I am back from a visit to a maker of drives and motion components. It wants a 1 kW AC servo motor with a built-in holding brake and position encoder, to sell to robot builders, mostly for vertical axes. It has its own production lines and tool shop and plans 10,000 motors a year, so tooling is welcome where it pays. This is a mid-priced product: cost counts, but not ahead of smooth running.

**Performance**
- 3.18 N m continuous at 3000 rpm, 9.54 N m peak, 4500 rpm at most, from a 200 V three-phase drive.
- Air up to 40 °C; the motor bolts to an aluminium plate of at least 300 × 300 × 12 mm.
- Rotor inertia up to 3.5 kg cm²; cogging up to 2 % of rated torque, peak to peak.
- With power off, the brake holds 7.5 N m. Hot, it must still release at 21.6 V, the low end of the 24 V supply.
- Shaft loads: 686 N radial, 26 mm ahead of the mounting face, and 196 N axial either way. Bearings last 20,000 h at 3000 rpm.
- Encoder: 4096 lines and an index, 5 V differential signals, and the rotor's magnetic position at power-up.

**Room and surroundings**
- At most 215 mm behind the mounting face, 115 mm above the shaft's axis, and otherwise within the 100 mm square of the flange. At most 7 kg.
- Coolant splash and dust: IP67 with plugs mated, except at the shaft opening, which sees oil splash.

**What it mates with**
- Flange: pilot 95 h7, 3 mm high, four M6 on a 115 mm circle.
- Couplings for a 24 h6 × 40 mm shaft end with an 8 × 7 × 32 key.
- Existing cables, which need an MS3102A20-15P receptacle for power and brake and an MS3102A20-29P for the encoder, both pointing up.

**Design reasoning**

## What the shaft has to carry

The front bearing's middle lies 14.5 mm behind the mounting face, the rear one's 139.8 mm. The radial load puts 686 × 165.8 / 125.3 = 908 N on the front bearing and 222 N on the rear. A wave washer behind the rear bearing adds 130 N axially, so the front one takes up to 326 N.

## Length and inertia choose the layout

| Choice | Taken | Alternative at the brief's limits | Why it loses |
|---|---|---|---|
| Rotor | Inside, 45 mm across | Outside, 70 mm gap, 20 mm long | A 70/90 mm ring alone has 0.39 kg × 16.3 cm² = 6.4 kg cm² |
| Winding | One coil per tooth, ends 9.3 mm high | Coils over several slots, ends about 22 mm | 193 + 25 = 218 mm, over 215 |
| Brake | One disc, two faces | One face | 371 N × 0.4 × 28.8 mm = 4.3 N m |
| Encoder | Own bearings, coupling | Disc on the motor shaft | Growth uses up the reading gap |
| Frame | Extruded | Die-cast | 1° of draft over 88 mm leaves 1.5 mm per side to bore away |

From the front: flange with locating bearing, stator, brake, rear bearing, encoder.

## Torque from a 48 mm stack

Twelve teeth face eight magnets. The rated torque asks 3.18 / (π/2 × 0.045² × 0.048) = 21 kPa of shear at the rotor, the peak 62 kPa. Each coil has 150 turns of 0.475 mm wire, four in parallel per phase. I estimate 0.56 N m/A with hot magnets, so 6.1 A rated and 19.5 A peak with drag and saturation. At 4500 rpm the back-EMF is 0.56 × 471 / √3 = 152 V with hot magnets, and I estimate 170 V cold. The drive gives 200 V; what the winding's resistance and inductance take under load must be worked out, and turns cut if the sum is over.

At that speed each 18 g magnet pulls outward with 0.018 × 0.020 × 471² = 80 N. It is bonded in a milled seat under a 0.3 mm glass-fibre band. The air gap is 0.7 mm. Magnet width and crown are matched to the slot mouths to keep cogging low.

## Heat goes forward

Copper loss is 3 × 6.1² × 0.5 = 56 W with a cold winding and about 77 W at 117 °C; I estimate 161 W in all. The frame is shrunk on the stack with 0.10 mm. At an estimated 98 °C, aluminium outgrows steel by 11e-6 × 90 × 78 = 0.08 mm, so a set screw in a notch of the stack stops it turning; at peak torque it bears 9.54 / 0.044 = 217 N, some 25 MPa in an M4. Fins run lengthwise, as extrusion allows, and the flange conducts into the machine's plate.

## Bearings, not stress, size the shaft

The front bearing is a 6206 (19.5 kN). Its equivalent load is 0.56 × 908 + 1.95 × 326 = 1.14 kN, so (19.5 / 1.14)³ million turns give about 28,000 h. At the same load a 6205 (14 kN) would reach about 10,000 h. A 6204 at the rear floats, so the frame can grow. Bending at the 23.4 mm relief groove is only 11 MPa; even tripled for the notch, it is far below the 250 MPa or so that C45 bears in reversed bending.

Both bearings have seals that don't rub, to save heat. A lip seal with its open side outward keeps oil out; it is FKM because I expect over 100 °C at the lip.

## The brake has two thin margins

Six springs of 61.8 N press a disc between armature and fixed plate: 371 × 0.4 × 28.8 mm × 2 = 8.5 N m. The magnet must beat those springs when hot, at 21.6 V. I estimate 620 N across the new 0.15 mm gap and 390 N across 0.3 mm when worn.

On a vertical axis a slipping brake drops the load, so before release the springs must be strengthened to suit the lowest friction measured on hot, worn discs, and the magnet lengthened for a bigger coil that, with no more heat, releases them across the worn gap at 21.6 V with more than today's 5 % in hand. That adds weight and uses some of the 215 − 193 = 22 mm of free length.

## An encoder that ignores the shaft's growth

Over 135 mm and 76 K, aluminium outgrows steel by 11e-6 × 135 × 76 = 0.11 mm; the reading gap is 0.1 mm. So the encoder has its own two preloaded bearings, and an Oldham disc takes up the movement. Its tongues are 4.09 mm wide in 4 mm slots, each with a sprung leaf. At the worst tolerances 0.09 − 0.05 − 0.024 = 0.016 mm of grip remains, so there is no backlash when new; what grip the leaves keep after creep in the heat must be tested.

The encoder clamps in three positions 120° apart with ±16° slots. Modulo the 90° of a pole pair these are 30° apart, so every magnetic angle can be set. A plastic mount 24 mm high keeps brake heat away.

The detector gives single signals, so an RS-422 driver on the encoder board sends A, B and Z as pairs: 3 × 2 = 6 leads, and supply, return and frame make nine. At 4500 rpm the lines come at 4096 × 75 = 307 kHz, which such a driver, made for 10 Mbit/s, follows easily; the detector's limit must be had from its maker. Into 100 Ω it gives off about 3 × 0.03 A × 2 V = 0.18 W, and I estimate that this takes the encoder from 84 to 89 °C. Parts rated for 85 °C would be 4 too hot, so emitter, detector, driver and plugs are rated for at least 105.

## Pieces

| Pieces | Material | Process at 10,000 a year |
|---|---|---|
| Stator frame | Aluminium 6063-T6 | Extruded, bored, milled |
| Front flange, seal plate, brake housing, encoder housing, encoder cover, power box | Aluminium A380 | Die-cast with draft; the power box only drilled, the others machined where they fit or seal |
| Laminations (96) | M400-50A | Progressive die |
| End insulators, slot wedges, bobbin, dust ring | PBT-GF30 | Injection-moulded |
| Insulating plate | PPS-GF40 | Moulded; centring bore machined |
| Coupling disc | PA46 | Moulded |
| Slot liners; rating plate | Laminate of aramid paper and polyester film; PET | Die-cut; liners folded hot |
| Shaft | C45 | Turned, milled, hardened at the seal, ground |
| Encoder shaft; disc hub; balance rings; spacers | Stainless 303; 6061-T6; brass; 11SMnPb30 | Turned |
| Magnet body, brake hub | Sintered steel | Pressed, machined |
| Armature, fixed plate | S235 | Blanked, ground flat |
| Friction disc | Phenolic | Pressed, faced, broached |
| Brake springs | Spring steel | Coiled |
| Lead cover | DC01 | Stamped |
| Gaskets; grommet | NBR | Die-cut; moulded |
| Three circuit boards | FR4 | Etched, drilled |

Magnets, wire, bearings, seals, code disc, receptacles, plugs and screws are bought. The coupling disc is PA46 because leaves of PA6 would creep sooner in the heat and lose their grip. Slot liners of plain polyester film would be good for 130 °C, only 13 above the winding's 117; with aramid paper they reach the wire's class F, 155 °C.

## Leads and sealing

A ring-shaped board behind the coils joins them in a star. Phase leads rise through an 18 × 22 mm slot in the frame into the power box. Brake leads leave through a window in the brake housing, meet a plug under the lead cover and run forward. Nine encoder leads plug into the encoder board.

O-rings seal the round joints. The flat gaskets under the covers and the power box go from 1 to 0.8 mm, set by metal feet and collars that also earth box and cover, and by a raised ring under the encoder cover.

## Assembly and service

The frame is shrunk over the wound stator. The rotor, already in the flange, is guided in. Hub, brake, rear bearing and housing follow, then the encoder, built aside. Direct current locks the rotor while the encoder is aligned; covers and receptacles close the motor.

The encoder comes out after four cover screws, a plug and three clamp screws, and must be realigned. Reaching the brake means taking off the power box, the lead cover, the encoder end and the housing.

## Check against the brief

| Target | Verdict |
|---|---|
| 3.18 and 9.54 N m, 4500 rpm, 200 V, 40 °C | To be tested; the encoder is estimated at 89 °C against its parts' limit of 105 |
| Inertia 3.5 kg cm² | Met by estimate: 2.8 |
| Cogging 2 % | To be tested; estimated 1 % |
| Brake 7.5 N m | Not met yet: 8.5 at a friction of 0.4, but it needs at least 0.36 when worn; the springs must be sized to the lowest friction measured |
| Release hot at 21.6 V | Not met yet: only 5 % in hand at the worn gap; the bigger coil must be worked out for the stronger springs |
| Shaft loads, 20,000 h | Fatigue life met, about 28,000 h; grease life when hot to be tested |
| 4096 lines, index, 5 V differential signals, position at power-up | To be tested: disc, detector and line driver are chosen, and six of the driver's eight outputs carry all three signals as pairs |
| 215 mm behind the face | Met: 193, with 22 left for the longer magnet |
| 115 mm above the axis | Met: 100 |
| 100 mm square | Met: 100 across; only the top rises higher |
| 7 kg | Met by estimate as drawn: 6.0 before the magnet grows; its added weight must be worked out |
| IP67 | To be tested |
| Flange, shaft end, receptacles | Met: pilot 94.98 × 3 mm, four 7 mm holes on 115 mm, shaft end 24 × 40 mm with its key, both receptacles as named and upward |
| Mid price, 10,000 a year | Not costed: tools, parts and assembly must be priced before release |

Other weak spots: the NBR seals run close to their usual 100 °C; any that the heat test shows above it must become FKM. Under the encoder box the plate overhangs the housing and yields, so the gasket there keeps an estimated 14 to 16 % of squeeze instead of 20; if it leaks in the IP67 test, the plate's ribs must be deepened. The seal plate bridges a 0.25 mm gap, so its screws take only 0.9 N m, which still clamps the bearing with about 3.4 kN against 326 N. The model still has the weaker brake springs and the shorter magnet with its smaller coil.

design.py (build123d, millimetres) builds the pieces and their assembly, and ends with product, the parts list, where each made piece names the folder of its shop programs. Its other words: bodies: what moves as one, the first standing still; joins: how the copies of a body hold; joints: a tree, each at 0 in the pose drawn; after: joints that move first; flexible: thin and springy; stops: copies that meet at the end of a range; springs: their two ends; cables: drawn only; order: each copy with the way it comes from, and how far; show: about six seconds of the product at work; stands: false if it is held, hung or bolted down; mounted: what a wall, door or bench holds; in_place: wound, tied or threaded where it sits; carries: the load of its use; yearly: how many are made in a year; spec: the ratings, loads, sizes and flows of such a product; drives: what moves each axis; tools: tool points with their payload; tolerances: datums, sizes and fits that matter, by piece. Part 1 of 3:

FILE: design.py
"""AC servo motor: 100 mm flange, 1 kW at 3000 rpm, with holding brake and optical encoder.

Round pieces are built about z, which runs from the shaft end to the rear, with y up.
A station is a distance behind the mounting face.
"""
import math

from build123d import *


# Shop allowances
STOCK = 0.6  # on die-cast faces that are machined
DRAFT, CORE_DRAFT, SHALLOW_DRAFT = 1, 1.5, 3  # degrees
ROOT_R = 1  # inside corners of castings
LEAD_IN = 0.5  # chamfer of seats and spigots
SLIP, PRESS, KEY_FIT, GLUE_GAP = 0.04, 0.06, 0.02, 0.03  # of a pilot, a pressed seat, a P9 keyway, a bonded seat
TAP_DRILL = {2: 1.6, 3: 2.5, 4: 3.3, 5: 4.2, 8: 6.8}
CLEARANCE = {2: 2.2, 3: 3.4, 4: 4.5, 5: 5.3}
PITCH = {2: 0.4, 3: 0.5, 4: 0.7, 5: 0.8, 8: 1.25}
CREEPAGE = 2.6  # the least way from the 200 V winding to earthed metal, over a surface or through air

SIZE, OVER_CORNERS = 100, 130
HALF = SIZE / 2
FLANGE_T, EAR_T, NOTCH, NOTCH_R = 10, 7, 33.5, 5
FLANGE_CORNER = 3
FLANGE_EDGE, BOLT_EDGE = 0.3, 0.2  # chamfers on the mounting face: its rim and holes; the counterbores, close beside the pilot
PILOT_D, PILOT_H = 95, 3
MOUNT_CIRCLE, MOUNT_HOLE = 115, 7
BOLT_AT, BOLT_BORE, BOLT_SINK = (44, 28.5), 9, 5.3  # M5, four in a pinwheel
FRONT_BEARING, FRONT_BEARING_Z, FRONT_SEAT_FIT = (30, 62, 16), 6.5, 0.025  # 6206 C3 in an N7 seat
HUB_D, HUB_LIP, HUB_HOLE, HUB_EDGE, WEB_T = 69, 2, 55, 1.5, 4.5  # round the bearing
FLANGE_RIBS, FLANGE_RIB_T, FLANGE_RIB_TOP, FLANGE_BOSS_D = 6, 2.5, 14, 9
HOLLOW_R, HOLLOW_SPANS, HOLLOW_WALL, HOLLOW_FLOOR = 46.5, ((-31, -13), (13, 22)), 2.5, 3.5  # cored from the rear
SPIGOT_L, SPIGOT_WALL, SPIGOT_PLAY, GROOVE_AT = 7, 3.2, 0.02, 2  # a close slip fit into each end of the frame: 3.5 of land centre it before the O-ring enters
CORD, GROOVE_W, GROOVE_DEPTH = 1.5, 2, 1.2  # O-rings, squeezed 20 %

# Seal plate
RECESS_D, PLATE_Z, RECESS_FLOOR = 89, -2.5, 3
PLATE_NIP = 0.25  # the plate stands off the floor, so that its screws clamp even the narrowest bearing
PLATE_T = RECESS_FLOOR - PLATE_NIP - PLATE_Z
PLATE_SCREW_R, PLATE_SCREW_ANGLES, PLATE_BORE, PLATE_SINK = 39, (30, 150, 270), 7.6, 3
POCKET_R, POCKET_DEPTH, POCKET_DRAFT, POCKET_CORNER = (25, 38), 3, 12, 2
POCKET_PITCH, POCKET_RIB, POCKET_SPOKE = 30, 4, 13
PLATE_RING_D, PLATE_CORD, PLATE_GROOVE = 67, 2, (3, 1.35)  # the O-ring behind the plate, squeezed 15 to 30 % over the range of the nip
OIL_SEAL, SEAL_LIP_D = (30, 45, 7), 42  # DIN 3760 AS, open side outward

# Stator frame
FRAME_L, FRAME_R, FRAME_CORNER = 88, 49.5, 33
FIN_T, FIN_AT, OUTER_FIN_AT, EDGE_FIN_T, LUG_FROM = 2, (11.5, 18), 25, 2.5, 23.5
SERRATIONS, SERRATION_PITCH, SERRATION_R = 7, 1.6, 0.5
PAD_W, PAD_TOP = 42, 51
STATOR_D, FRONT_BORE, RAW_BORE = 90, 89, 88
LEAD_SLOT, LEAD_SLOT_W, SLOT_CORNER = (70, 92), 18, 3.5  # stations
CHANNEL_W, CHANNEL_DEPTH = 10, 3.5  # for the brake leads
EARTH_AT, STATOR_SCREW_AT = (55, 3), (65.5, 0)  # station, across; both under the power box
PAD_STOCK = 0.4  # the pad is faced level with the brake housing's
BOLT_THREAD, BOX_THREAD = 13, 5.5  # tapped depths

# Stator: 12 tooth coils of 150 turns of 0.475 wire, which fill 65 % of their room; four in parallel in each phase of a star
STACK_Z, SHEETS, SHEET_T = 35, 96, 0.5
STACK_L = SHEETS * SHEET_T
TEETH, TOOTH_W, STATOR_BORE, SHRINK_FIT = 12, 6.5, 47, 0.1
NOTCH_W, NOTCH_BOTTOM = 4.2, 43  # for a set screw: a hot frame all but loses its grip
TIP_BACK, SLOT_MOUTH, SLOT_BOTTOM, SLOT_R = 25, 2.6, 40, 0.75
PEG_R, PEG_ANGLES, PEG_SLOT = 42.3, (30, 150, 270), (2.5, 2)  # radial slots: their flanks centre an end insulator, however it has shrunk
NEEDLE_LANE, SEPARATOR_T = 2.2, 1.8  # between two coils: free for the winding needle, then filled by the wedge's web
LINER_T, WEDGE_T, WEDGE_PLAY = 0.25, 1, (0.15, 0.05)
CAP_T, CAP_D, CAP_BORE, SADDLE_R = 1.8, 88, 47.6, 1  # end insulators
SADDLE_H = CREEPAGE + SADDLE_R
POST_H, POST_AT, TIP_POST_H = 10, (38.5, 40.5), 7
POST_PEG_R, POST_PEG_D, PEG_L = 39.3, 1.2, 2
COIL_R, WIRE_D, WIRE_END_AT, WIRE_TAIL = (TIP_BACK + LINER_T + WEDGE_PLAY[1] + WEDGE_T, 38.4), 0.5, (30.5, 4.2), 0.8
BOARD_T = 1.6
RING_BOARD, WIRE_HOLE, POST_HOLE = (82, 51), 0.8, 1.4  # outside, bore
PHASE_PAD_R, PHASE_ANGLES, PHASE_HOLE = 35, (105, 75, 45), 1.8  # over the valleys between the coils' ends

# Shaft: end 24 h6 with a key 8 x 7 x 32 to DIN 6885
SHAFT_OUT, END_D, END_L = 45, 24, 40
KEY, KEY_Z, KEY_DEPTH = (8, 7, 32), -26, 4
END_THREAD, END_CENTRE, REAR_CENTRE = (8, 19), 12, 8  # M8 to DIN 332 D, for an end screw or a fitting tool; 60 degree centres
COLLAR_D, CORE_D, HUB_SEAT_D, NECK_D, SHAFT_REAR = 36, 39.6, 26, 25, 150.5
JOURNAL_FIT, HUB_FIT, RELIEF_W, RELIEF_DEPTH = 0.01, 0.03, 1.6, 0.3  # k5, r6
HUB_KEY, HUB_KEY_DEPTH = (6, 6, 12), 3.5
CIRCLIP = {30: (28.6, 1.5), 20: (19, 1.2)}  # DIN 471 groove and thickness
# Loaf-shaped magnets in milled seats. Width and crown are matched to the slots' mouths: cogging is 1 % of the rated torque, peak to peak.
POLES, ROTOR_D, MAGNET_W, MAGNET_CROWN, SEAT_FLOOR = 8, 45, 13, 13.5, 18.2
BOND, BAND_T, BALANCE_T, BALANCE_EDGE = 0.05, 0.3, 4, 0.3

# Brake: six springs of 62 N on two faces at 28.8 mm, friction 0.4, hold 8.5 N m.
# At 115 C on 21.6 V the magnet pulls 620 N across the new gap and 390 N across twice that, against 371 N of springs.
BRAKE_D, BODY_L, BODY_BORE, BODY_FRONT_D, BODY_SEAT_L = 80, 21, 27, 79.4, 8
COIL_GROOVE, COIL_DEPTH, BOBBIN_WALL, BOBBIN_PLAY = (44, 62), 15.5, 0.9, 0.15
BRAKE_R, SPACER_ANGLES, BODY_THREAD, SPACER_THREAD = 35.5, (30, 150, 270), 7, 8
SPRINGS, SPRING_D, SPRING_WIRE, SPRING_COILS, SPRING_FREE, SPRING_POCKET = 6, 6.2, 1.1, 11, 23.2, (6.5, 17)
AIR_GAP, ARMATURE_T, ARMATURE_D, ARMATURE_BORE, FIXED_T, FIXED_BORE = 0.15, 3.8, 79, 28, 3.8, 52
DISC_D, DISC_T, DISC_STOCK, SPACER_D, SPACER_BORE, BRAKE_PLAY = 63, 5, 0.3, 7, 3.2, 0.3
DISC_BOSS, DISC_RELIEF, SQUARE_PLAY = (50.5, 3), 0.3, 0.1  # the boss lengthens the square hole, which is broached
SQUARE, SQUARE_R, SQUARE_EDGE, BRAKE_HUB_L, BRAKE_HUB_Z, HUB_KEYWAY = 35, 4, (0.2, 0.6), 13.5, 93, 2.8
BRAKE_SLOT_W, BRAKE_LEAD_Z, BRAKE_LEAD_D = 6, 10, 1.3  # the leads lie in a slot through the outer pole while coil and housing go on
BOBBIN_TAB, TAB_HOLE, TAB_PITCH = 35, 1.2, 2.4  # anchors the coil's ends, and clocks the bobbin in the slot
SUNK_HEAD = 6.72  # M3 to ISO 10642, flush, so that it keeps its distance from the winding
BRAKE_PLUG, BRAKE_PLUG_Z, BRAKE_PLUG_PITCH = (6.6, 4.6, 9), 108, 2  # in line, under the lead cover

# Brake housing
HOUSING_L, HOUSING_R, HOUSING_FLANGE_T, HOUSING_CORNER = 45, 48.5, 4, 34
BOLT_LUG_L, RIB_T, RIB_AT = 35.5, 3.2, (11, 18)
WALL_Z, WALL_T, RIM_BORE, BODY_PILOT_L = 34, 4, 83, 3
REAR_BEARING, REAR_BEARING_IN, WAVE_GAP = (20, 47, 14), 0.8, 2  # 6204
BOSS_D, BOSS_LIP, BOSS_HOLE = 54, 2.5, 38  # one bore in the mount centres the encoder on this boss
WINDOW, WINDOW_W = (16, 31), 14
TROUGH, TROUGH_R = [(3, 40, -11.5, 11.5), (10, 33, -18.5, 18.5)], 45  # cored under the lead cover
LUG_CORE, LUG_CORE_W, BOLT_LUG_ROOF, COVER_LUG_ROOF = (37, 48), 7, 4.5, 8  # the lugs are cored from the front
COVER_SCREW_AT, SMALL_THREAD = (43.5, -28.5), 7.3  # M4, four in a pinwheel

# Insulating plate and encoder cover
SHIELD_T, REAR_R = 4.5, 52
SHIELD_WEB, FACE_RING_D, MOUNT_H, MOUNT_WALL, MOUNT_STOCK, MOUNT_EDGE = 3, 87, 24, 2.5, 0.5, 0.3
STAY_T, STAY_H, STAY_AT, STAY_TOP, STAY_TOE = 2.5, 12, (16.2, 8), 53.5, 58  # ribs that back the gasket under the box, and pilot the cover
MOUNT_R, MOUNT_ANGLES, MOUNT_BOSS_D = 31.5, (90, 210, 330), 8
GASKET_T, GASKET_SET = 1, 0.8  # free and squeezed
GASKET_BAND, GASKET_CORNER = 2.5, 1  # rubber keeps its volume: only a narrow band has the room to bulge
COVER_LAND, LAND_ROOT_R = (43, 46.5), 0.7  # the raised ring on which the cover seats: it sets the gasket's squeeze, and holds the plate on its O-ring
COVER_L, COVER_FLANGE_T, COVER_R, COVER_EDGE = 45, 6, 41, 2
COVER_WALL, COVER_ROOF = 2.5, 5
LEDGE_FROM, LEDGE_T, LEDGE_THREAD = 11.8, 9.5, 6.5  # keeps the receptacle's screw holes blind
ENCODER_BOX_W, ENCODER_BOX_L, ENCODER_BOX_TOP, ENCODER_PLUG_Z = 41, 42.5, 64, 171
COVER_FIN_T, SIDE_FIN_AT, SIDE_FIN_TIP = 3, (-17, -8.5, 0, 8.5, 17), 47
UPRIGHT_FIN_AT, UPRIGHT_FIN_R, FIN_ROOT_R = (26, 31.5, 37), 44.5, 43.5
UNDER_FIN_AT = (-19.5, -13, -6.5, 0, 6.5, 13, 19.5)

# Encoder: 4096 lines and an index on a glass disc
ENCODER_D, ENCODER_T, ENCODER_RIM, ENCODER_PILOT = 58, 4, 1, (BOSS_D - SLIP, 49, 2)
ENCODER_BEARING, ENCODER_HUB_D, ENCODER_LIP = (8, 16, 5), 21, (13.6, 1.5)  # 688
ENCODER_BEARING_Z, PRELOAD_GAP = -7.5, 2  # a wave washer parts the outer rings, a spacer the inner ones
ALIGN_ANGLE, ENCODER_EAR = 16, (4.5, 13, 5)  # with its three positions, the slots reach every angle of a pole pair's 90 degrees
COUPLING_D, COUPLING_T, TONGUE_W, TONGUE_DEPTH, COUPLING_PLAY = 16, 2, 4, 4, 0.5
TONGUE_LUG, TONGUE_LEAF, TONGUE_GRIP = 2.2, 0.8, 0.09  # a stiff lug drives; a sprung leaf, which stands wider than tongue and slot scatter, holds it to the slot's flank, so it has no backlash
MOUTH_DEPTH, MOUTH_ANGLE = 2, 30  # the slots' lead-in catches 9 degrees, and leaves the leaves' roots free
TONGUE_BAND, SLOT_PLACE, TONGUE_AT, FLANK_DEPTH = 0.05, 0.012, 5, 3  # plus or minus: a tongue's width, a slot's flank; and where they are gauged
TONGUE_FLANK = (TONGUE_W + TONGUE_GRIP) / 2
STUB_HEAD_L, STUB_SHOULDER_D = 5.3, 10
DISC_HUB, DISC_HUB_NOSE, DISC_HUB_FLANGE = (18, 10.5), 1.8, 1.2  # the long bore holds the disc square within its reading gap
CODE_DISC, TRACK_R, DISC_PLAY = (40, 12, 1), 17, 0.3  # the play lets the track be centred under a microscope
# Light that is parallel within 1.5 degrees blurs by 5 um across the reading gap; the lines' pitch is 26 um.
READ_GAP, RETICLE, DETECTOR_H, EMITTER = 0.1, (5, 6, 0.5), 1.75, (4.7, 5.8, 5.4)  # TO-46: can, length, flange
DUST_RING_D, DUST_RING_H, DUST_WALL, HOLDER_H = 55, 12.5, 1.5, 5.5
BOARD_SCREW_R, BOARD_BOSS_D = 23.5, 4.8
SENSOR_BOARD, SENSOR_BOARD_R, SENSOR_SCREW_AT = (25, 11.5), 25.6, (9, -18.5)  # width, edge below the axis
HEADER_PINS, HEADER_PITCH, HEADER_Y, HEADER_PIN, HEADER_HOLE, HEADER_RELIEF = 5, 2, -23, 0.5, 1, 1.5
HEADER_NETS = ("A", "B", "Z", "GND", "+5V")
LED_PITCH, LED_HOLE = 2.54, 1
SOCKET_POLES, SOCKET_PITCH, SOCKET_Y, SOCKET = 9, 1.25, 22, (14.5, 4.1, 4.3)

# Power box, lead cover and rating plate
POWER_PLUG_Z, BOX_H, BOX_CORNER, BOX_DRAFT = 67, 24, 2.5, 2
BOX_WALL, BOX_ROOF, BOX_COLUMN, PLUG_HOLE, PLUG_RING_D = 2.5, 3, 9, 29, 32  # each column squeezes the gasket all round its foot, and so seals its screw's hole
COLUMN_CORE = (3.1, 9)  # cast leads at both ends of each screw's hole
FOOT_D, FOOT_HOLE, COLLAR_HOLE = 5.6, 6, 5  # the box's feet and the cover's collars stand on bare metal: they earth both, and set the gaskets' squeeze
BOX_WINDOW, WINDOW_LIP = (35, 19.4), 0.5  # through the lead cover; its gaskets stand over the edge
GROMMET, GROMMET_PITCH, GROMMET_HOLE, GROMMET_SUNK = (6, 10.4, 4.3), 5, 1.4, 0.5  # squeezed 19 %
LID, LID_W, LID_TONGUE_W, LID_T = (99, 140), 47, 33, 1.2
LID_SCREW_Z, LID_SCREW_Y = (104, 135), 16
LABEL, LABEL_Z, LABEL_T = (24, 36), 28.5, 0.2

# Receptacles: MIL-DTL-5015 shell 20, thread 1 1/4-18 UNEF
SHELL_D, SHELL_BORE, SHELL_H, SHELL_PITCH = 31.75, 27.5, 19.5, 25.4 / 18
PLUG_BASE, PLUG_BASE_T, PLUG_PITCH = 38, 3, 29.4
PLUG_BACK, INSERT_TOP, CUP_END, PLUG_GASKET = (28.6, 9), 6, -14, (0.8, 0.65)
PLUG_KEY, POWER_PIN_A, SIGNAL_PIN_A = -90, 30, 8  # degrees: the polarising key, and from it to contact A; the letters run clockwise, looking at the pins
SPRING_WASHER = (5.9, 0.7)  # captive under each bright screw
POWER_PIN, POWER_PIN_R = (2.4, 3.4, 20.5), 7  # pin, body, tip
SIGNAL_PIN, SIGNAL_PIN_R = (1.6, 2.4, 12), (10, 4.5)

# Stations
FRAME_END = FLANGE_T + FRAME_L
HOUSING_END = FRAME_END + HOUSING_L
COVER_Z = HOUSING_END + SHIELD_T + GASKET_SET
FRONT_SHOULDER = FRONT_BEARING_Z + FRONT_BEARING[2]
STACK_END = STACK_Z + STACK_L
RING_BOARD_Z = STACK_END + POST_H
BODY_Z = FRAME_END + WALL_Z - BODY_L
SPACER_L = AIR_GAP + ARMATURE_T + DISC_T
REAR_BEARING_Z = FRAME_END + WALL_Z + REAR_BEARING_IN
REAR_SEAT_END = WALL_Z + REAR_BEARING_IN + REAR_BEARING[2] + WAVE_GAP
ENCODER_Z = HOUSING_END + MOUNT_H
STUB_Z = SHAFT_REAR + COUPLING_T + 2 * COUPLING_PLAY
ENCODER_BEARINGS = [ENCODER_Z + ENCODER_BEARING_Z + k * (ENCODER_BEARING[2] + PRELOAD_GAP) for k in range(2)]
SENSOR_Z = ENCODER_Z + ENCODER_T
RETICLE_Z = SENSOR_Z + BOARD_T + DETECTOR_H
CODE_DISC_Z = RETICLE_Z + RETICLE[2] + READ_GAP
DISC_HUB_Z = CODE_DISC_Z - DISC_HUB_NOSE - DISC_HUB_FLANGE
MAIN_BOARD_Z = SENSOR_Z + DUST_RING_H
CHANNEL_LEVEL = PAD_TOP - CHANNEL_DEPTH - GROMMET_SUNK + GROMMET[2] / 2
BRAKE_PLUG_Y = TROUGH_R + BRAKE_PLUG[1] / 2
LID_BASE = PAD_TOP + GASKET_SET
BOX_BASE = LID_BASE + LID_T + GASKET_SET
POWER_PLUG_BASE = BOX_BASE + BOX_H
ENCODER_PLUG_BASE = ENCODER_BOX_TOP + PLUG_GASKET[1]
QUARTERS = (0, 90, 180, 270)
UP = (Align.CENTER, Align.CENTER, Align.MIN)
DOWN = (Align.CENTER, Align.CENTER, Align.MAX)


def lean(height, angle):
    return height * math.tan(math.radians(angle))


def polar(radius, angles):
    return [(radius * math.cos(math.radians(a)), radius * math.sin(math.radians(a))) for a in angles]


def spread(count, start=0):
    return [start + k * 360 / count for k in range(count)]


def row(count, pitch):
    return [(k - (count - 1) / 2) * pitch for k in range(count)]


def pinwheel(x, y):
    return [(x, y), (-y, x), (-x, -y), (y, -x)]


BOLTS, COVER_SCREWS = pinwheel(*BOLT_AT), pinwheel(*COVER_SCREW_AT)
MOUNT_HOLES = polar(MOUNT_CIRCLE / 2, spread(4, 45))
PLATE_SCREWS = polar(PLATE_SCREW_R, PLATE_SCREW_ANGLES)
SPACERS = BODY_SCREWS = polar(BRAKE_R, SPACER_ANGLES)
SPRING_SEATS = polar(BRAKE_R, spread(SPRINGS))
MOUNT_SCREWS = polar(MOUNT_R, MOUNT_ANGLES)
BOARD_SCREWS = polar(BOARD_SCREW_R, spread(4, 45))
SENSOR_SCREWS = [(side * SENSOR_SCREW_AT[0], SENSOR_SCREW_AT[1]) for side in (-1, 1)]
HEADER_AT = [(x, HEADER_Y) for x in row(HEADER_PINS, HEADER_PITCH)]
PLUG_SCREWS = pinwheel(PLUG_PITCH / 2, PLUG_PITCH / 2)
LID_SCREWS = [(z, side * LID_SCREW_Y) for z in LID_SCREW_Z for side in (-1, 1)]
POWER_PINS = [*polar(POWER_PIN_R, [PLUG_KEY - a for a in spread(6, POWER_PIN_A)]), (0, 0)]
SIGNAL_PINS = [*polar(SIGNAL_PIN_R[0], [PLUG_KEY - a for a in spread(11, SIGNAL_PIN_A)]), *polar(SIGNAL_PIN_R[1], spread(5)), (0, 0)]
POST_PEGS = polar(POST_PEG_R, PEG_ANGLES)
PHASE_PADS = polar(PHASE_PAD_R, PHASE_ANGLES)
WIRE_ENDS = [polar(math.hypot(*WIRE_END_AT), [a + side * math.degrees(math.atan2(WIRE_END_AT[1], WIRE_END_AT[0])) for side in (-1, 1)]) for a in spread(TEETH)]


# Sketches and features that several pieces share

def section(points):
    """Half a section through z, as (radius, z); a third number rounds that corner."""
    with BuildSketch(Plane.XZ) as half:
        Polygon(*[point[:2] for point in points], align=None)
        for r, z, radius in [point for point in points if len(point) == 3]:
            fillet(half.vertices().sort_by_distance((r, z))[0], radius)
    return half.sketch


def annulus(outside, bore, z=0):
    with BuildSketch(Plane.XY.offset(z)) as ring:
        Circle(outside / 2)
        Circle(bore / 2, mode=Mode.SUBTRACT)
    return ring.sketch


def patches(spans, z, radius, turns=(0,)):
    """Rounded rectangles (x0, x1, y0, y1) at height z, repeated at these angles."""
    faces = []
    for x0, x1, y0, y1 in spans:
        with BuildSketch(Plane.XY.offset(z)) as patch:
            with Locations(((x0 + x1) / 2, (y0 + y1) / 2)):
                RectangleRounded(abs(x1 - x0), abs(y1 - y0), radius)
        faces += [patch.sketch.face().rotate(Axis.Z, turn) for turn in turns]
    return faces


def roof(height):
    """The level plane at this height over a round piece's axis: its x runs rearward, its y across."""
    return Plane((0, height, 0), x_dir=(0, 0, 1), z_dir=(0, 1, 0))


def facing_front(z):
    return Plane((0, 0, z), x_dir=(1, 0, 0), z_dir=(0, 0, -1))


def drill_depth(size, thread):
    return thread + 2 * PITCH[size]


def tapped(face, points, size, thread):
    """Blind tapped holes into a plane; points are as seen from the rear on a face that looks to the front."""
    flip = -1 if face.z_dir.Z < -0.5 else 1
    core, depth = TAP_DRILL[size] / 2, drill_depth(size, thread)
    hole = section([(0, 0), (size / 2, 0), (size / 2, -thread), (core, -thread), (core, -depth), (0, -depth - lean(core, 31))])
    cutter = Solid.revolve(hole.face(), 360, Axis.Z)
    with Locations(*[face.location * Pos(x, flip * y) for x, y in points]):
        add(cutter, mode=Mode.SUBTRACT)


def drilled(points, diameter, z0, z1):
    with Locations(*[(x, y, z0) for x, y in points]):
        Cylinder(diameter / 2, z1 - z0, align=UP, mode=Mode.SUBTRACT)


def cored(points, diameter, mouth, end, draft=DRAFT):
    """Cast holes that narrow from their mouth."""
    sizes = (diameter / 2, diameter / 2 - lean(abs(end - mouth), draft))
    with Locations(*[(x, y, min(mouth, end)) for x, y in points]):
        Cone(*(sizes if mouth < end else sizes[::-1]), abs(end - mouth), align=UP, mode=Mode.SUBTRACT)


def face_groove(ring, z, way):
    """The section of a cast or moulded groove for an O-ring of this bore."""
    r, floor = (ring + CORD) / 2, z + way * GROOVE_DEPTH
    return section([(r - GROOVE_W / 2 - 0.05, z), (r + GROOVE_W / 2 + 0.05, z), (r + GROOVE_W / 2, floor), (r - GROOVE_W / 2, floor)])


def spigot(diameter, root, way):
    """The turned outline of a spigot with its O-ring groove, from its tip to its root."""
    r, tip = (diameter - SPIGOT_PLAY) / 2, root + way * SPIGOT_L
    bottom, near, far = diameter / 2 - GROOVE_DEPTH, root + way * (GROOVE_AT - GROOVE_W / 2), root + way * (GROOVE_AT + GROOVE_W / 2)
    return [(r - LEAD_IN, tip), (r, tip - way * LEAD_IN), (r, far), (bottom, far), (bottom, near), (r, near), (r, root)]


def coupling_slot(z, way, turn):
    """The room of a slot for the coupling's tongue, with its lead-in, sunk from the face at z."""
    half = TONGUE_W / 2
    flank_line = [(half, z + way * TONGUE_DEPTH), (half, z + way * MOUTH_DEPTH), (half + lean(MOUTH_DEPTH, MOUTH_ANGLE), z)]
    extrude(section([*flank_line, *[(-x, level) for x, level in flank_line[::-1]]]).rotate(Axis.Z, turn), amount=COUPLING_D, both=True, mode=Mode.SUBTRACT)


# Front end

def flange_outline(z):
    with BuildSketch(Plane.XY.offset(z)) as square:
        Rectangle(SIZE, SIZE)
        Circle(OVER_CORNERS / 2, mode=Mode.INTERSECT)
        fillet(square.vertices(), FLANGE_CORNER)
    return square.sketch


def flange_blank():
    """The die casting, parted at the mounting face."""
    hub_end, web, bore = FRONT_SHOULDER + HUB_LIP, RECESS_FLOOR, FRONT_BEARING[1] / 2
    tip, inner, rear = FLANGE_T + SPIGOT_L + STOCK, FRONT_BORE / 2 - SPIGOT_WALL, web + WEB_T
    with BuildPart() as blank:
        extrude(flange_outline(-STOCK), amount=FLANGE_T + 2 * STOCK, taper=CORE_DRAFT)
        extrude(patches([(NOTCH, SIZE, NOTCH, SIZE)], FLANGE_T + STOCK, NOTCH_R, QUARTERS), amount=EAR_T - FLANGE_T - STOCK, taper=SHALLOW_DRAFT, mode=Mode.SUBTRACT)
        revolve(section([(0, -PILOT_H - STOCK), (PILOT_D / 2 + 0.4, -PILOT_H - STOCK), (PILOT_D / 2 + 0.7, -STOCK), (FRONT_BORE / 2 + 0.7, -STOCK),
                         (FRONT_BORE / 2 + 0.7, FLANGE_T + STOCK), (FRONT_BORE / 2 + 0.4, tip), (0, tip)]))
        Cylinder(inner - 1, hub_end, align=UP)
        revolve(section([(HUB_D / 2 - HUB_EDGE, hub_end), (HUB_D / 2, hub_end - HUB_EDGE), (HUB_D / 2 + lean(hub_end - rear, 2), rear, ROOT_R), (inner - lean(tip - rear, SHALLOW_DRAFT), rear, ROOT_R), (inner, tip), (inner, hub_end)]), mode=Mode.SUBTRACT)
        extrude(patches([(HUB_D / 2 - 2, inner + 1.5, -FLANGE_RIB_T / 2, FLANGE_RIB_T / 2)], rear, 0.8, spread(FLANGE_RIBS)), amount=FLANGE_RIB_TOP - rear, taper=2)
        with Locations(*[(x, y, rear) for x, y in PLATE_SCREWS]):
            Cone(FLANGE_BOSS_D / 2 + 0.3, FLANGE_BOSS_D / 2, FLANGE_RIB_TOP - rear, align=UP)
        revolve(section([(0, -PILOT_H - STOCK), (RECESS_D / 2 - 0.4, -PILOT_H - STOCK), (RECESS_D / 2 - 0.8, web - STOCK), (bore - 0.3, web - STOCK), (bore - 0.9, FRONT_SHOULDER - STOCK),
                         (HUB_HOLE / 2 + 0.2, FRONT_SHOULDER - STOCK), (HUB_HOLE / 2, hub_end), (0, hub_end)]), mode=Mode.SUBTRACT)
        with BuildSketch(Plane.XY.offset(FLANGE_T + STOCK)) as hollows:
            add(patches([(HALF / 2, HALF - HOLLOW_WALL, *span) for span in HOLLOW_SPANS], 0, 0.9, QUARTERS))
            Circle(HOLLOW_R, mode=Mode.SUBTRACT)
            fillet([v for v in hollows.vertices() if abs(math.hypot(v.X, v.Y) - HOLLOW_R) < 0.001], 0.9)
        extrude(amount=HOLLOW_FLOOR - FLANGE_T - STOCK, taper=SHALLOW_DRAFT, mode=Mode.SUBTRACT)
        cored(BOLTS, BOLT_BORE - STOCK, -STOCK, BOLT_SINK - STOCK, CORE_DRAFT)
        cored(BOLTS, CLEARANCE[5] - STOCK, BOLT_SINK - STOCK, FLANGE_T + STOCK, CORE_DRAFT)
        cored(MOUNT_HOLES, MOUNT_HOLE - STOCK, -STOCK, EAR_T, CORE_DRAFT)
    return blank.part


FLANGE_PILOT = [(PILOT_D / 2 - 0.31, -PILOT_H), (PILOT_D / 2 - 0.01, 0.3 - PILOT_H), (PILOT_D / 2 - 0.01, 0), (OVER_CORNERS / 2 + 1, 0)]
FRONT_SEAT_R = (FRONT_BEARING[1] - FRONT_SEAT_FIT) / 2
FLANGE_BORE = [(RECESS_D / 2 + 0.3, -PILOT_H), (RECESS_D / 2, 0.3 - PILOT_H), (RECESS_D / 2, RECESS_FLOOR), (FRONT_SEAT_R + LEAD_IN, RECESS_FLOOR),
               (FRONT_SEAT_R, RECESS_FLOOR + LEAD_IN), (FRONT_SEAT_R, FRONT_SHOULDER), (HUB_HOLE / 2 - 1, FRONT_SHOULDER)]
FLANGE_BACK = [(FRONT_BORE / 2 - SPIGOT_WALL - 1, FLANGE_T + SPIGOT_L), *spigot(FRONT_BORE, FLANGE_T, 1), (OVER_CORNERS / 2, FLANGE_T)]
PLATE_THREAD = 6.8


def make_front_flange():
    with BuildPart() as flange:
        add(flange_blank())
        revolve(section([(0, FRONT_SHOULDER), *FLANGE_BORE[::-1], *FLANGE_PILOT, (FLANGE_PILOT[-1][0], -2 * PILOT_H), (0, -2 * PILOT_H)]), mode=Mode.SUBTRACT)
        revolve(section([*FLANGE_BACK, (FLANGE_BACK[-1][0], 2 * FLANGE_T), (FLANGE_BACK[0][0], 2 * FLANGE_T)]), mode=Mode.SUBTRACT)
        mounting_face = flange.faces().filter_by(Plane.XY).filter_by_position(Axis.Z, -0.01, 0.01)[0]
        chamfer(mounting_face.outer_wire().edges(), FLANGE_EDGE)
        with Locations(*[Location((x, y, 0), (180, 0, 0)) for x, y in MOUNT_HOLES]):
            CounterSinkHole(MOUNT_HOLE / 2, MOUNT_HOLE / 2 + FLANGE_EDGE, counter_sink_angle=90)
        drilled(BOLTS, CLEARANCE[5], 0, FLANGE_T)
        with Locations(*[Location((x, y, 0), (180, 0, 0)) for x, y in BOLTS]):
            CounterSinkHole(BOLT_BORE / 2, BOLT_BORE / 2 + BOLT_EDGE, BOLT_SINK, counter_sink_angle=90)
        tapped(facing_front(RECESS_FLOOR), PLATE_SCREWS, 4, PLATE_THREAD)
        extrude(annulus(PLATE_RING_D + PLATE_CORD + PLATE_GROOVE[0], PLATE_RING_D + PLATE_CORD - PLATE_GROOVE[0], RECESS_FLOOR), amount=PLATE_GROOVE[1], mode=Mode.SUBTRACT)
    return flange.part


PLATE_NOSE = FRONT_BEARING_Z - PLATE_Z
PLATE_OUTSIDE = [(FRONT_BEARING[1] / 2 - 0.05 - LEAD_IN, PLATE_NOSE), (FRONT_BEARING[1] / 2 - 0.05, PLATE_NOSE - LEAD_IN), (FRONT_BEARING[1] / 2 - 0.05, PLATE_T),
                 (RECESS_D / 2 - 0.2, PLATE_T), (RECESS_D / 2 - 0.2, 0)]
PLATE_SEAT = [(OIL_SEAL[1] / 2 + LEAD_IN, 0), (OIL_SEAL[1] / 2, LEAD_IN), (OIL_SEAL[1] / 2, OIL_SEAL[2]), (SEAL_LIP_D / 2, OIL_SEAL[2]), (SEAL_LIP_D / 2, PLATE_NOSE)]


def pocket_outlines():
    """Twelve pockets: four between each two screws."""
    with BuildSketch() as pockets:
        add(annulus(2 * POCKET_R[1], 2 * POCKET_R[0]))
        for angle in spread(360 // POCKET_PITCH):
            with Locations(Rot(0, 0, angle)):
                Rectangle(HALF, POCKET_SPOKE if angle in PLATE_SCREW_ANGLES else POCKET_RIB, align=(Align.MIN, Align.CENTER), mode=Mode.SUBTRACT)
        fillet(pockets.vertices(), POCKET_CORNER)
    return pockets.faces()


def seal_plate_blank():
    """The die casting, parted at its rear face."""
    rim, nose, relief = RECESS_D / 2 - 0.2, FRONT_BEARING[1] / 2, HUB_HOLE / 2
    with BuildPart() as blank:
        revolve(section([(OIL_SEAL[1] / 2 - 0.4, 0), (rim + 0.3, 0), (rim + 0.6, PLATE_T + STOCK), (nose + 0.6, PLATE_T + STOCK, ROOT_R / 2), (nose + 0.3, PLATE_NOSE + STOCK),
                         (relief + 0.2, PLATE_NOSE + STOCK), (relief, PLATE_NOSE - 0.5), (SEAL_LIP_D / 2 - 0.7, PLATE_NOSE - 0.5), (SEAL_LIP_D / 2 - 0.5, OIL_SEAL[2] - STOCK),
                         (OIL_SEAL[1] / 2 - 0.8, OIL_SEAL[2] - STOCK)]))
        extrude(pocket_outlines(), amount=POCKET_DEPTH, dir=(0, 0, 1), taper=POCKET_DRAFT, mode=Mode.SUBTRACT)
        fillet(blank.edges().filter_by_position(Axis.Z, POCKET_DEPTH - 0.01, POCKET_DEPTH + 0.01).filter_by(lambda e: POCKET_R[0] < math.hypot(*tuple(e @ 0.5)[:2]) < POCKET_R[1]), 1)
    return blank.part


def make_seal_plate():
    with BuildPart() as plate:
        add(seal_plate_blank())
        revolve(section([(0, 0), *PLATE_SEAT, *PLATE_OUTSIDE, (HALF, 0), (HALF, 2 * PLATE_NOSE), (0, 2 * PLATE_NOSE)]), mode=Mode.SUBTRACT)
        drilled(PLATE_SCREWS, CLEARANCE[4], 0, PLATE_T)
        drilled(PLATE_SCREWS, PLATE_BORE, 0, PLATE_SINK)
    return plate.part


# Frame and stator

def frame_profile():
    """The extruded section: each side has fins, a serrated edge fin and a lug for the bolts."""
    root = FRAME_CORNER
    fins = [(root, HALF, y - FIN_T / 2, y + FIN_T / 2) for at in FIN_AT for y in (-at, at)]
    edges = [(root, HALF, LUG_FROM, root), (root, HALF, -OUTER_FIN_AT - FIN_T / 2, FIN_T / 2 - OUTER_FIN_AT), (root, HALF, -root, EDGE_FIN_T - root)]
    with BuildSketch() as profile:
        Circle(FRAME_R)
        add(patches(fins, 0, 0.6, (0, 180, 270)) + patches(edges, 0, 0.6, QUARTERS) + patches([(-PAD_W / 2, PAD_W / 2, root, PAD_TOP + PAD_STOCK)], 0, 0.6))
        fillet([v for v in profile.vertices() if abs(math.hypot(v.X, v.Y) - FRAME_R) < 0.001], 0.4)
        with Locations(*[p for k in range(SERRATIONS) for p in pinwheel(HALF - (k + 1) * SERRATION_PITCH, -root - 0.1)]):
            Circle(SERRATION_R, mode=Mode.SUBTRACT)
        Circle(RAW_BORE / 2, mode=Mode.SUBTRACT)
    return profile.sketch


FRAME_BORE = [(STATOR_D / 2 + LEAD_IN, FRAME_L), (STATOR_D / 2, FRAME_L - 2 * LEAD_IN), (STATOR_D / 2, STACK_Z - FLANGE_T), (FRONT_BORE / 2, STACK_Z - FLANGE_T),
              (FRONT_BORE / 2, 2 * LEAD_IN), (FRONT_BORE / 2 + LEAD_IN, 0)]
FRAME_SMALL_SCREWS = [(z - FLANGE_T, y) for z, y in (EARTH_AT, STATOR_SCREW_AT)]
FRAME_BOX_SCREWS = [(POWER_PLUG_Z - FLANGE_T + z, y) for z, y in PLUG_SCREWS]


def make_stator_frame():
    with BuildPart() as frame:
        extrude(frame_profile(), amount=FRAME_L)
        revolve(section([(0, FRAME_L), *FRAME_BORE, (0, 0)]), mode=Mode.SUBTRACT)
        split(bisect_by=roof(PAD_TOP), keep=Keep.BOTTOM)
        tapped(facing_front(0), BOLTS, 5, BOLT_THREAD)
        tapped(Plane.XY.offset(FRAME_L), BOLTS, 5, BOLT_THREAD)
        with BuildSketch(roof(PAD_TOP)):
            with Locations((sum(LEAD_SLOT) / 2 - FLANGE_T, 0)):
                RectangleRounded(LEAD_SLOT[1] - LEAD_SLOT[0], LEAD_SLOT_W, SLOT_CORNER)
            with Locations(*FRAME_SMALL_SCREWS):
                Circle(4 / 2)
        extrude(amount=-PAD_TOP / 2, mode=Mode.SUBTRACT)
        with BuildSketch(roof(PAD_TOP)):
            with Locations((FRAME_L, 0)):
                Rectangle(2 * (FRAME_END - LEAD_SLOT[1] + SLOT_CORNER), CHANNEL_W)
        extrude(amount=-CHANNEL_DEPTH, mode=Mode.SUBTRACT)
        tapped(roof(PAD_TOP), FRAME_BOX_SCREWS, 3, BOX_THREAD)
    return frame.part


HALF_PITCH = 180 / TEETH


def flank(along, off):
    """A point along a tooth and off its middle, as seen with the next slot on the x axis."""
    turn = math.radians(HALF_PITCH)
    return (along * math.cos(turn) + off * math.sin(turn), along * math.sin(turn) - off * math.cos(turn))


def slot_corner(depth, off):
    turn = math.radians(HALF_PITCH)
    return flank((depth - off * math.sin(turn)) / math.cos(turn), off)


def mirrored(points):
    return [*points, *[(x, -y) for x, y in points[::-1]]]


def slot_outline():
    back = flank(TIP_BACK, TOOTH_W / 2)
    mouth = (back[0] + lean(back[1] - SLOT_MOUTH / 2, HALF_PITCH), SLOT_MOUTH / 2)
    return mirrored([(STATOR_BORE / 2 - 1, SLOT_MOUTH / 2), mouth, back, slot_corner(SLOT_BOTTOM, TOOTH_W / 2)])


def toothed_ring(outside, bore):
    with BuildSketch() as slot:
        Polygon(*slot_outline()[::-1], align=None)
        fillet(slot.vertices().group_by(Axis.X)[-1], SLOT_R)
    with BuildSketch() as ring:
        add(annulus(outside, bore))
        with PolarLocations(0, TEETH, HALF_PITCH):
            add(slot.sketch, mode=Mode.SUBTRACT)
    return ring.sketch


def make_lamination():
    with BuildPart() as sheet:
        extrude(toothed_ring(STATOR_D + SHRINK_FIT, STATOR_BORE), amount=SHEET_T)
        with BuildSketch():
            with PolarLocations(PEG_R, len(PEG_ANGLES), PEG_ANGLES[0]):
                SlotOverall(*PEG_SLOT)
        extrude(amount=SHEET_T, mode=Mode.SUBTRACT)
        extrude(patches([(-NOTCH_W / 2, NOTCH_W / 2, NOTCH_BOTTOM, HALF)], 0, 0.5), amount=SHEET_T, mode=Mode.SUBTRACT)
    return sheet.part


LINER_L, COIL_WINDOW = STACK_L + 2 * CREEPAGE, (TOOTH_W + 2 * LINER_T, STACK_L + 2 * SADDLE_H)


def from_middle(along, gap):
    """How far off a tooth's middle a line lies that keeps half this gap from the slot's middle."""
    return lean(along, HALF_PITCH) - gap / 2 / math.cos(math.radians(HALF_PITCH))


def liner_line(inset):
    """Half the liner's fold: its lip behind the tooth's tip, the flank, and the slot's bottom."""
    return [flank(TIP_BACK + inset, from_middle(TIP_BACK, NEEDLE_LANE)), flank(TIP_BACK + inset, TOOTH_W / 2 + inset), slot_corner(SLOT_BOTTOM - inset, TOOTH_W / 2 + inset)]


LIP_R = 2 * LINER_T


def make_slot_liner():
    """Stands out of the stack at both ends, and runs in under the wedge."""
    with BuildPart() as liner:
        with BuildSketch() as fold:
            Polygon(*mirrored(liner_line(0))[::-1], *mirrored(liner_line(LINER_T)), align=None)
            for inset in (0, LINER_T):
                for corner, radius in zip(liner_line(inset)[1:], (LIP_R, SLOT_R)):
                    fillet([fold.vertices().sort_by_distance(point)[0] for point in mirrored([corner])], radius - inset)
        extrude(amount=LINER_L, dir=(0, 0, 1))
    return liner.part


WEDGE_EDGE = TOOTH_W / 2 + LINER_T + WEDGE_PLAY[0]


def make_slot_wedge():
    """Its head shuts the slot over the liner's lips, and its web parts the slot's two phases. Built with z radial and y along the slot."""
    under, bottom = COIL_R[0] - WEDGE_T, SLOT_BOTTOM - LINER_T - WEDGE_PLAY[0]
    head = [flank(under, WEDGE_EDGE), flank(COIL_R[0], WEDGE_EDGE), flank(COIL_R[0], from_middle(COIL_R[0], SEPARATOR_T))]
    outline = [(under / math.cos(math.radians(HALF_PITCH)), 0), *mirrored([*head, (bottom, SEPARATOR_T / 2 - lean(bottom - head[-1][0], DRAFT))])]
    with BuildPart() as wedge:
        extrude(section([(y, x) for x, y in outline]), amount=COIL_WINDOW[1] / 2, both=True)
    return wedge.part


def make_end_insulator():
    """A rounded saddle on each tooth carries the turns over the liner's edge."""
    first, half = CAP_BORE / 2 + 0.05, TOOTH_W / 2
    with BuildPart() as cap:
        extrude(toothed_ring(CAP_D, CAP_BORE), amount=CAP_T)
        with BuildSketch(Plane.YZ.offset(first)) as crown:
            Rectangle(TOOTH_W, SADDLE_H, align=(Align.CENTER, Align.MIN))
            fillet(crown.vertices().group_by(Axis.Y)[-1], SADDLE_R)
        saddle = extrude(amount=POST_AT[0] + 0.5 - first, mode=Mode.PRIVATE)
        with PolarLocations(0, TEETH):
            add(saddle)
        extrude(patches([(*POST_AT, 0.2 - half, half - 0.2)], CAP_T, 0.4, spread(TEETH)), amount=POST_H - CAP_T, taper=DRAFT)
        extrude(patches([(first + 0.05, COIL_R[0] - 0.7, 0.2 - half, half - 0.2)], CAP_T, 0.4, spread(TEETH)), amount=TIP_POST_H - CAP_T, taper=DRAFT)
        with Locations(*[(x, y, POST_H) for x, y in POST_PEGS]):
            Cone(POST_PEG_D / 2, POST_PEG_D / 2 - 0.1, PEG_L, align=UP)
        with Locations(*polar(PEG_R, PEG_ANGLES)):
            Cone(PEG_SLOT[1] / 2 - 0.15, PEG_SLOT[1] / 2 - 0.05, PEG_L, align=DOWN)
    return cap.part


def make_stator_coil():
    width, length = COIL_WINDOW
    with BuildPart() as coil:
        for r in COIL_R:
            build = from_middle(r, NEEDLE_LANE) - width / 2
            with BuildSketch(Plane.YZ.offset(r)):
                with Locations((0, STACK_L / 2)):
                    RectangleRounded(width + 2 * build, length + 2 * build, SADDLE_R + build)
        loft(ruled=True)
        with BuildSketch(Plane.YZ):
            with Locations((0, STACK_L / 2)):
                RectangleRounded(width, length, SADDLE_R)
        extrude(amount=STATOR_D / 2, mode=Mode.SUBTRACT)
        with Locations(*[(x, y, STACK_L) for x, y in WIRE_ENDS[0]]):
            Cylinder(WIRE_D / 2, POST_H + BOARD_T + WIRE_TAIL, align=UP)
    return coil.part


def make_connection_board():
    with BuildPart() as board:
        extrude(annulus(*RING_BOARD), amount=BOARD_T)
        drilled([p for pair in WIRE_ENDS for p in pair], WIRE_HOLE, 0, BOARD_T)
        drilled(PHASE_PADS, PHASE_HOLE, 0, BOARD_T)
        drilled(POST_PEGS, POST_HOLE, 0, BOARD_T)
    return board.part


# Rotor

HUB_END = BRAKE_HUB_Z + BRAKE_HUB_L
REAR_CLIP_Z = REAR_BEARING_Z + REAR_BEARING[2]
FRONT_JOURNAL, REAR_JOURNAL = FRONT_BEARING[0] + JOURNAL_FIT, REAR_BEARING[0] + JOURNAL_FIT
# Each step: diameter, from, to.
SHAFT_STEPS = [(END_D, -SHAFT_OUT, END_L - SHAFT_OUT), (FRONT_JOURNAL, END_L - SHAFT_OUT, FRONT_SHOULDER), (COLLAR_D + PRESS, FRONT_SHOULDER, STACK_Z), (CORE_D, STACK_Z, STACK_END),
               (COLLAR_D + PRESS, STACK_END, BRAKE_HUB_Z), (HUB_SEAT_D + HUB_FIT, BRAKE_HUB_Z, HUB_END), (NECK_D, HUB_END, REAR_BEARING_Z), (REAR_JOURNAL, REAR_BEARING_Z, SHAFT_REAR)]
# Each groove: diameter, from, width.
SHAFT_GROOVES = [(END_D - 2 * RELIEF_DEPTH, END_L - SHAFT_OUT - RELIEF_W, RELIEF_W), (CIRCLIP[30][0], FRONT_BEARING_Z - CIRCLIP[30][1] - 0.1, CIRCLIP[30][1] + 0.1),
                 (FRONT_BEARING[0] - 2 * RELIEF_DEPTH, FRONT_SHOULDER - RELIEF_W, RELIEF_W),
                 (REAR_BEARING[0] - 2 * RELIEF_DEPTH, REAR_BEARING_Z, RELIEF_W), (CIRCLIP[20][0], REAR_CLIP_Z, CIRCLIP[20][1] + 0.1)]
# Each keyway: key, middle, seat diameter, depth.
KEYWAYS = [(KEY, KEY_Z, END_D, KEY_DEPTH), (HUB_KEY, BRAKE_HUB_Z + BRAKE_HUB_L / 2, HUB_SEAT_D, HUB_KEY_DEPTH)]
SEAT_W = MAGNET_W + 2 * BOND


def stepped(steps):
    """The outline of a stepped shaft, with a lead-in on every shoulder that is high enough; a very low one is all lead-in."""
    points = []
    for k, (d, z0, z1) in enumerate(steps):
        before, after = steps[k - 1][0] if k else 0, steps[k + 1][0] if k + 1 < len(steps) else 0
        points += [(d / 2 - LEAD_IN, z0), (d / 2, z0 + LEAD_IN)] if d - before > 4 else [(d / 2, z0)]
        points += [(d / 2, z1 - LEAD_IN), (d / 2 - LEAD_IN, z1)] if d - after > 4 else [(d / 2, z1 - 2 * LEAD_IN * (0 < d - after < 3 * LEAD_IN))]
    return points


def make_shaft():
    front, rear = END_CENTRE / 2, REAR_CENTRE / 2
    with BuildPart() as shaft:
        revolve(section([(0, lean(front, 60) - SHAFT_OUT), (front, -SHAFT_OUT), *stepped(SHAFT_STEPS), (rear, SHAFT_REAR), (0, SHAFT_REAR - lean(rear, 60))]))
        tapped(facing_front(-SHAFT_OUT), [(0, 0)], *END_THREAD)
        for d, z, width in SHAFT_GROOVES:
            extrude(annulus(CORE_D, d, z), amount=width, mode=Mode.SUBTRACT)
        for key, z, d, depth in KEYWAYS:
            with BuildSketch(roof(d / 2 - depth)):
                with Locations((z, 0)):
                    SlotOverall(key[2], key[0] - KEY_FIT)
            extrude(amount=key[1], mode=Mode.SUBTRACT)
        with BuildSketch(Plane.XY.offset(STACK_Z)):
            with PolarLocations(SEAT_FLOOR, POLES):
                Rectangle(SEAT_W, SEAT_W, align=(Align.MIN, Align.CENTER))
        extrude(amount=STACK_L, mode=Mode.SUBTRACT)
        coupling_slot(SHAFT_REAR, -1, 0)
    return shaft.part

def make_magnet():
    with BuildPart() as magnet:
        with BuildSketch():
            with Locations((ROTOR_D / 2 - MAGNET_CROWN, 0)):
                Circle(MAGNET_CROWN)
            with Locations((SEAT_FLOOR, 0)):
                Rectangle(MAGNET_W, MAGNET_W, align=(Align.MIN, Align.CENTER), mode=Mode.INTERSECT)
        extrude(amount=STACK_L)
    return magnet.part


def tube(outside, bore, length, edge=0.0):
    with BuildPart() as ring:
        extrude(annulus(outside, bore), amount=length)
        if edge:
            chamfer(ring.edges().filter_by(GeomType.CIRCLE), edge)
    return ring.part


def make_balance_ring():
    return tube(ROTOR_D, COLLAR_D, BALANCE_T, BALANCE_EDGE)


def make_magnet_band():
    """Its resin fills the valleys between the magnets"""
    return tube(ROTOR_D + 2 * BAND_T, ROTOR_D, STACK_L + 2 * BALANCE_T - 1)


# Brake

def square(grown, z=0, turn=0):
    with BuildSketch(Plane.XY.offset(z)) as outline:
        RectangleRounded(SQUARE + 2 * grown, SQUARE + 2 * grown, SQUARE_R + grown, rotation=turn)
    return outline.sketch


SQUARE_TURN = 45  # the keyway lies in a corner


def hub_pressing():
    """The square, with a land and a lead-in for the disc at its rear."""
    land, edge = SQUARE_EDGE
    with BuildPart() as blank:
        extrude(square(0, 0, SQUARE_TURN), amount=BRAKE_HUB_L - edge)
        extrude(square(-land, BRAKE_HUB_L - edge, SQUARE_TURN), amount=edge, taper=45)
    return blank.part


def make_brake_hub():
    with BuildPart() as hub:
        add(hub_pressing())
        with BuildSketch():
            Circle(HUB_SEAT_D / 2)
            Rectangle(HUB_KEY[0], HUB_SEAT_D / 2 + HUB_KEYWAY, align=(Align.CENTER, Align.MIN))
        extrude(amount=BRAKE_HUB_L, mode=Mode.SUBTRACT)
        revolve(section([(0, 0), (HUB_SEAT_D / 2 + LEAD_IN, 0), (0, HUB_SEAT_D / 2 + LEAD_IN)]), mode=Mode.SUBTRACT)
    return hub.part


def disc_blank():
    """The pressing, with a lead-in for the hub; it is relieved so that it rubs only outside the fixed plate's bore."""
    boss, nose, back, floor = DISC_BOSS[0] / 2, -DISC_BOSS[1], DISC_T + DISC_STOCK, DISC_T - DISC_RELIEF
    with BuildPart() as blank:
        revolve(section([(0, nose), (boss - lean(DISC_BOSS[1], SHALLOW_DRAFT), nose), (boss, -DISC_STOCK), (DISC_D / 2, -DISC_STOCK), (DISC_D / 2 - lean(back + DISC_STOCK, DRAFT), back),
                         (FIXED_BORE / 2 + DISC_STOCK, back), (FIXED_BORE / 2 - DISC_RELIEF, floor), (0, floor)]))
        extrude(square(-DISC_STOCK, floor), amount=nose - floor, taper=-DRAFT, mode=Mode.SUBTRACT)
        extrude(square(-DISC_STOCK, nose + 3 * LEAD_IN), amount=-3 * LEAD_IN, taper=-30, mode=Mode.SUBTRACT)
    return blank.part


def make_friction_disc():
    """Faced on both sides, since its thickness sets the air gap."""
    with BuildPart() as disc:
        add(disc_blank())
        split(bisect_by=Plane.XY.offset(DISC_T), keep=Keep.BOTTOM)
        extrude(annulus(2 * DISC_D, DISC_BOSS[0]), amount=-DISC_BOSS[1], mode=Mode.SUBTRACT)
        extrude(square(SQUARE_PLAY / 2), amount=DISC_T, both=True, mode=Mode.SUBTRACT)
    return disc.part


def make_fixed_plate():
    with BuildPart() as plate:
        extrude(annulus(BRAKE_D, FIXED_BORE), amount=FIXED_T)
        with Locations(*[Location((x, y, 0), (180, 0, 0)) for x, y in SPACERS]):
            CounterSinkHole(SPACER_BORE / 2, SUNK_HEAD / 2, counter_sink_angle=90)
    return plate.part


def make_armature():
    with BuildPart() as armature:
        with BuildSketch() as outline:
            add(annulus(ARMATURE_D, ARMATURE_BORE))
            with PolarLocations(BRAKE_R + SPACER_D, len(SPACERS), SPACER_ANGLES[0]):
                SlotCenterToCenter(2 * SPACER_D, SPACER_D + BRAKE_PLAY, mode=Mode.SUBTRACT)
            fillet([v for v in outline.vertices() if abs(math.hypot(v.X, v.Y) - ARMATURE_D / 2) < 0.001 and abs(v.Y) > 1], 1)
        extrude(amount=ARMATURE_T)
    return armature.part


def make_spacer():
    return tube(SPACER_D, SPACER_BORE, SPACER_L)


def make_brake_spring():
    return tube(SPRING_D, SPRING_D - 2 * SPRING_WIRE, SPRING_POCKET[1] + AIR_GAP)


BODY_SEAT = [((BRAKE_D - SLIP) / 2 - LEAD_IN, BODY_L), ((BRAKE_D - SLIP) / 2, BODY_L - LEAD_IN), ((BRAKE_D - SLIP) / 2, BODY_L - BODY_SEAT_L)]
BODY_FRONT = [(BODY_FRONT_D / 2 - LEAD_IN, 0), (BODY_FRONT_D / 2, LEAD_IN), (BODY_FRONT_D / 2, BODY_L - BODY_SEAT_L - 2)]


def brake_slot():
    with BuildSketch() as slot:
        Rectangle(BRAKE_SLOT_W, BRAKE_D, align=(Align.CENTER, Align.MIN))
        Circle(COIL_GROOVE[1] / 2, mode=Mode.SUBTRACT)
    return slot.sketch


def make_magnet_body():
    bore = BODY_BORE / 2
    with BuildPart() as body:
        revolve(section([*BODY_FRONT, *BODY_SEAT[::-1], (bore + LEAD_IN, BODY_L), (bore, BODY_L - LEAD_IN), (bore, LEAD_IN), (bore + LEAD_IN, 0)]))
        extrude(annulus(COIL_GROOVE[1], COIL_GROOVE[0]), amount=COIL_DEPTH, mode=Mode.SUBTRACT)
        drilled(SPRING_SEATS, SPRING_POCKET[0], 0, SPRING_POCKET[1])
        tapped(facing_front(0), SPACERS, 3, SPACER_THREAD)
        tapped(Plane.XY.offset(BODY_L), BODY_SCREWS, 4, BODY_THREAD)
        extrude(brake_slot(), amount=BODY_L, mode=Mode.SUBTRACT)
    return body.part


BOBBIN_L, BOBBIN_BORE, BOBBIN_D = COIL_DEPTH - 0.5, COIL_GROOVE[0] + 2 * BOBBIN_PLAY, COIL_GROOVE[1] - 2 * BOBBIN_PLAY
BOBBIN_CORE = BOBBIN_BORE + 2 * BOBBIN_WALL + 0.3


def make_bobbin():
    with BuildPart() as bobbin:
        revolve(section([(BOBBIN_BORE / 2, 0), (BOBBIN_D / 2, 0), (BOBBIN_D / 2, BOBBIN_WALL), (BOBBIN_CORE / 2, BOBBIN_WALL + 0.3, 0.4), (BOBBIN_CORE / 2, BOBBIN_L - BOBBIN_WALL - 0.3, 0.4),
                         (BOBBIN_D / 2, BOBBIN_L - BOBBIN_WALL), (BOBBIN_D / 2, BOBBIN_L), (BOBBIN_BORE / 2 + lean(BOBBIN_L, 0.6), BOBBIN_L)]))
        half = BRAKE_SLOT_W / 2 - BOBBIN_PLAY
        extrude(patches([(-half, half, BOBBIN_D / 2 - 2, BOBBIN_TAB)], BOBBIN_L - BOBBIN_WALL, 1), amount=BOBBIN_WALL)
        drilled([(x, (BOBBIN_D / 2 + BOBBIN_TAB) / 2) for x in row(2, TAB_PITCH)], TAB_HOLE, 0, BOBBIN_L)
    return bobbin.part


def make_brake_coil():
    return tube(BOBBIN_D - 0.6, BOBBIN_CORE, BOBBIN_L - 2 * BOBBIN_WALL - 0.6, 0.3)


LUG_MIDDLE = (LUG_FROM + HOUSING_CORNER) / 2
LUG_CORES = [(LUG_MIDDLE, BOLT_LUG_L - BOLT_LUG_ROOF), (-LUG_MIDDLE, HOUSING_L - COVER_LUG_ROOF)]


def lead_trough():
    """The room that a side core leaves in the pad."""
    with BuildPart() as trough:
        with BuildSketch(roof(PAD_TOP + 3 * STOCK)) as mouth:
            add(patches(TROUGH, 0, 2))
            fillet([v for v in mouth.vertices() if abs(abs(v.Y) - TROUGH[0][3]) < 0.001 and min(abs(v.X - z) for z in TROUGH[1][:2]) < 0.001], 2)
        extrude(amount=-PAD_TOP / 4, taper=2)
        Cylinder(TROUGH_R, HOUSING_L, align=UP, mode=Mode.SUBTRACT)
    return trough.part
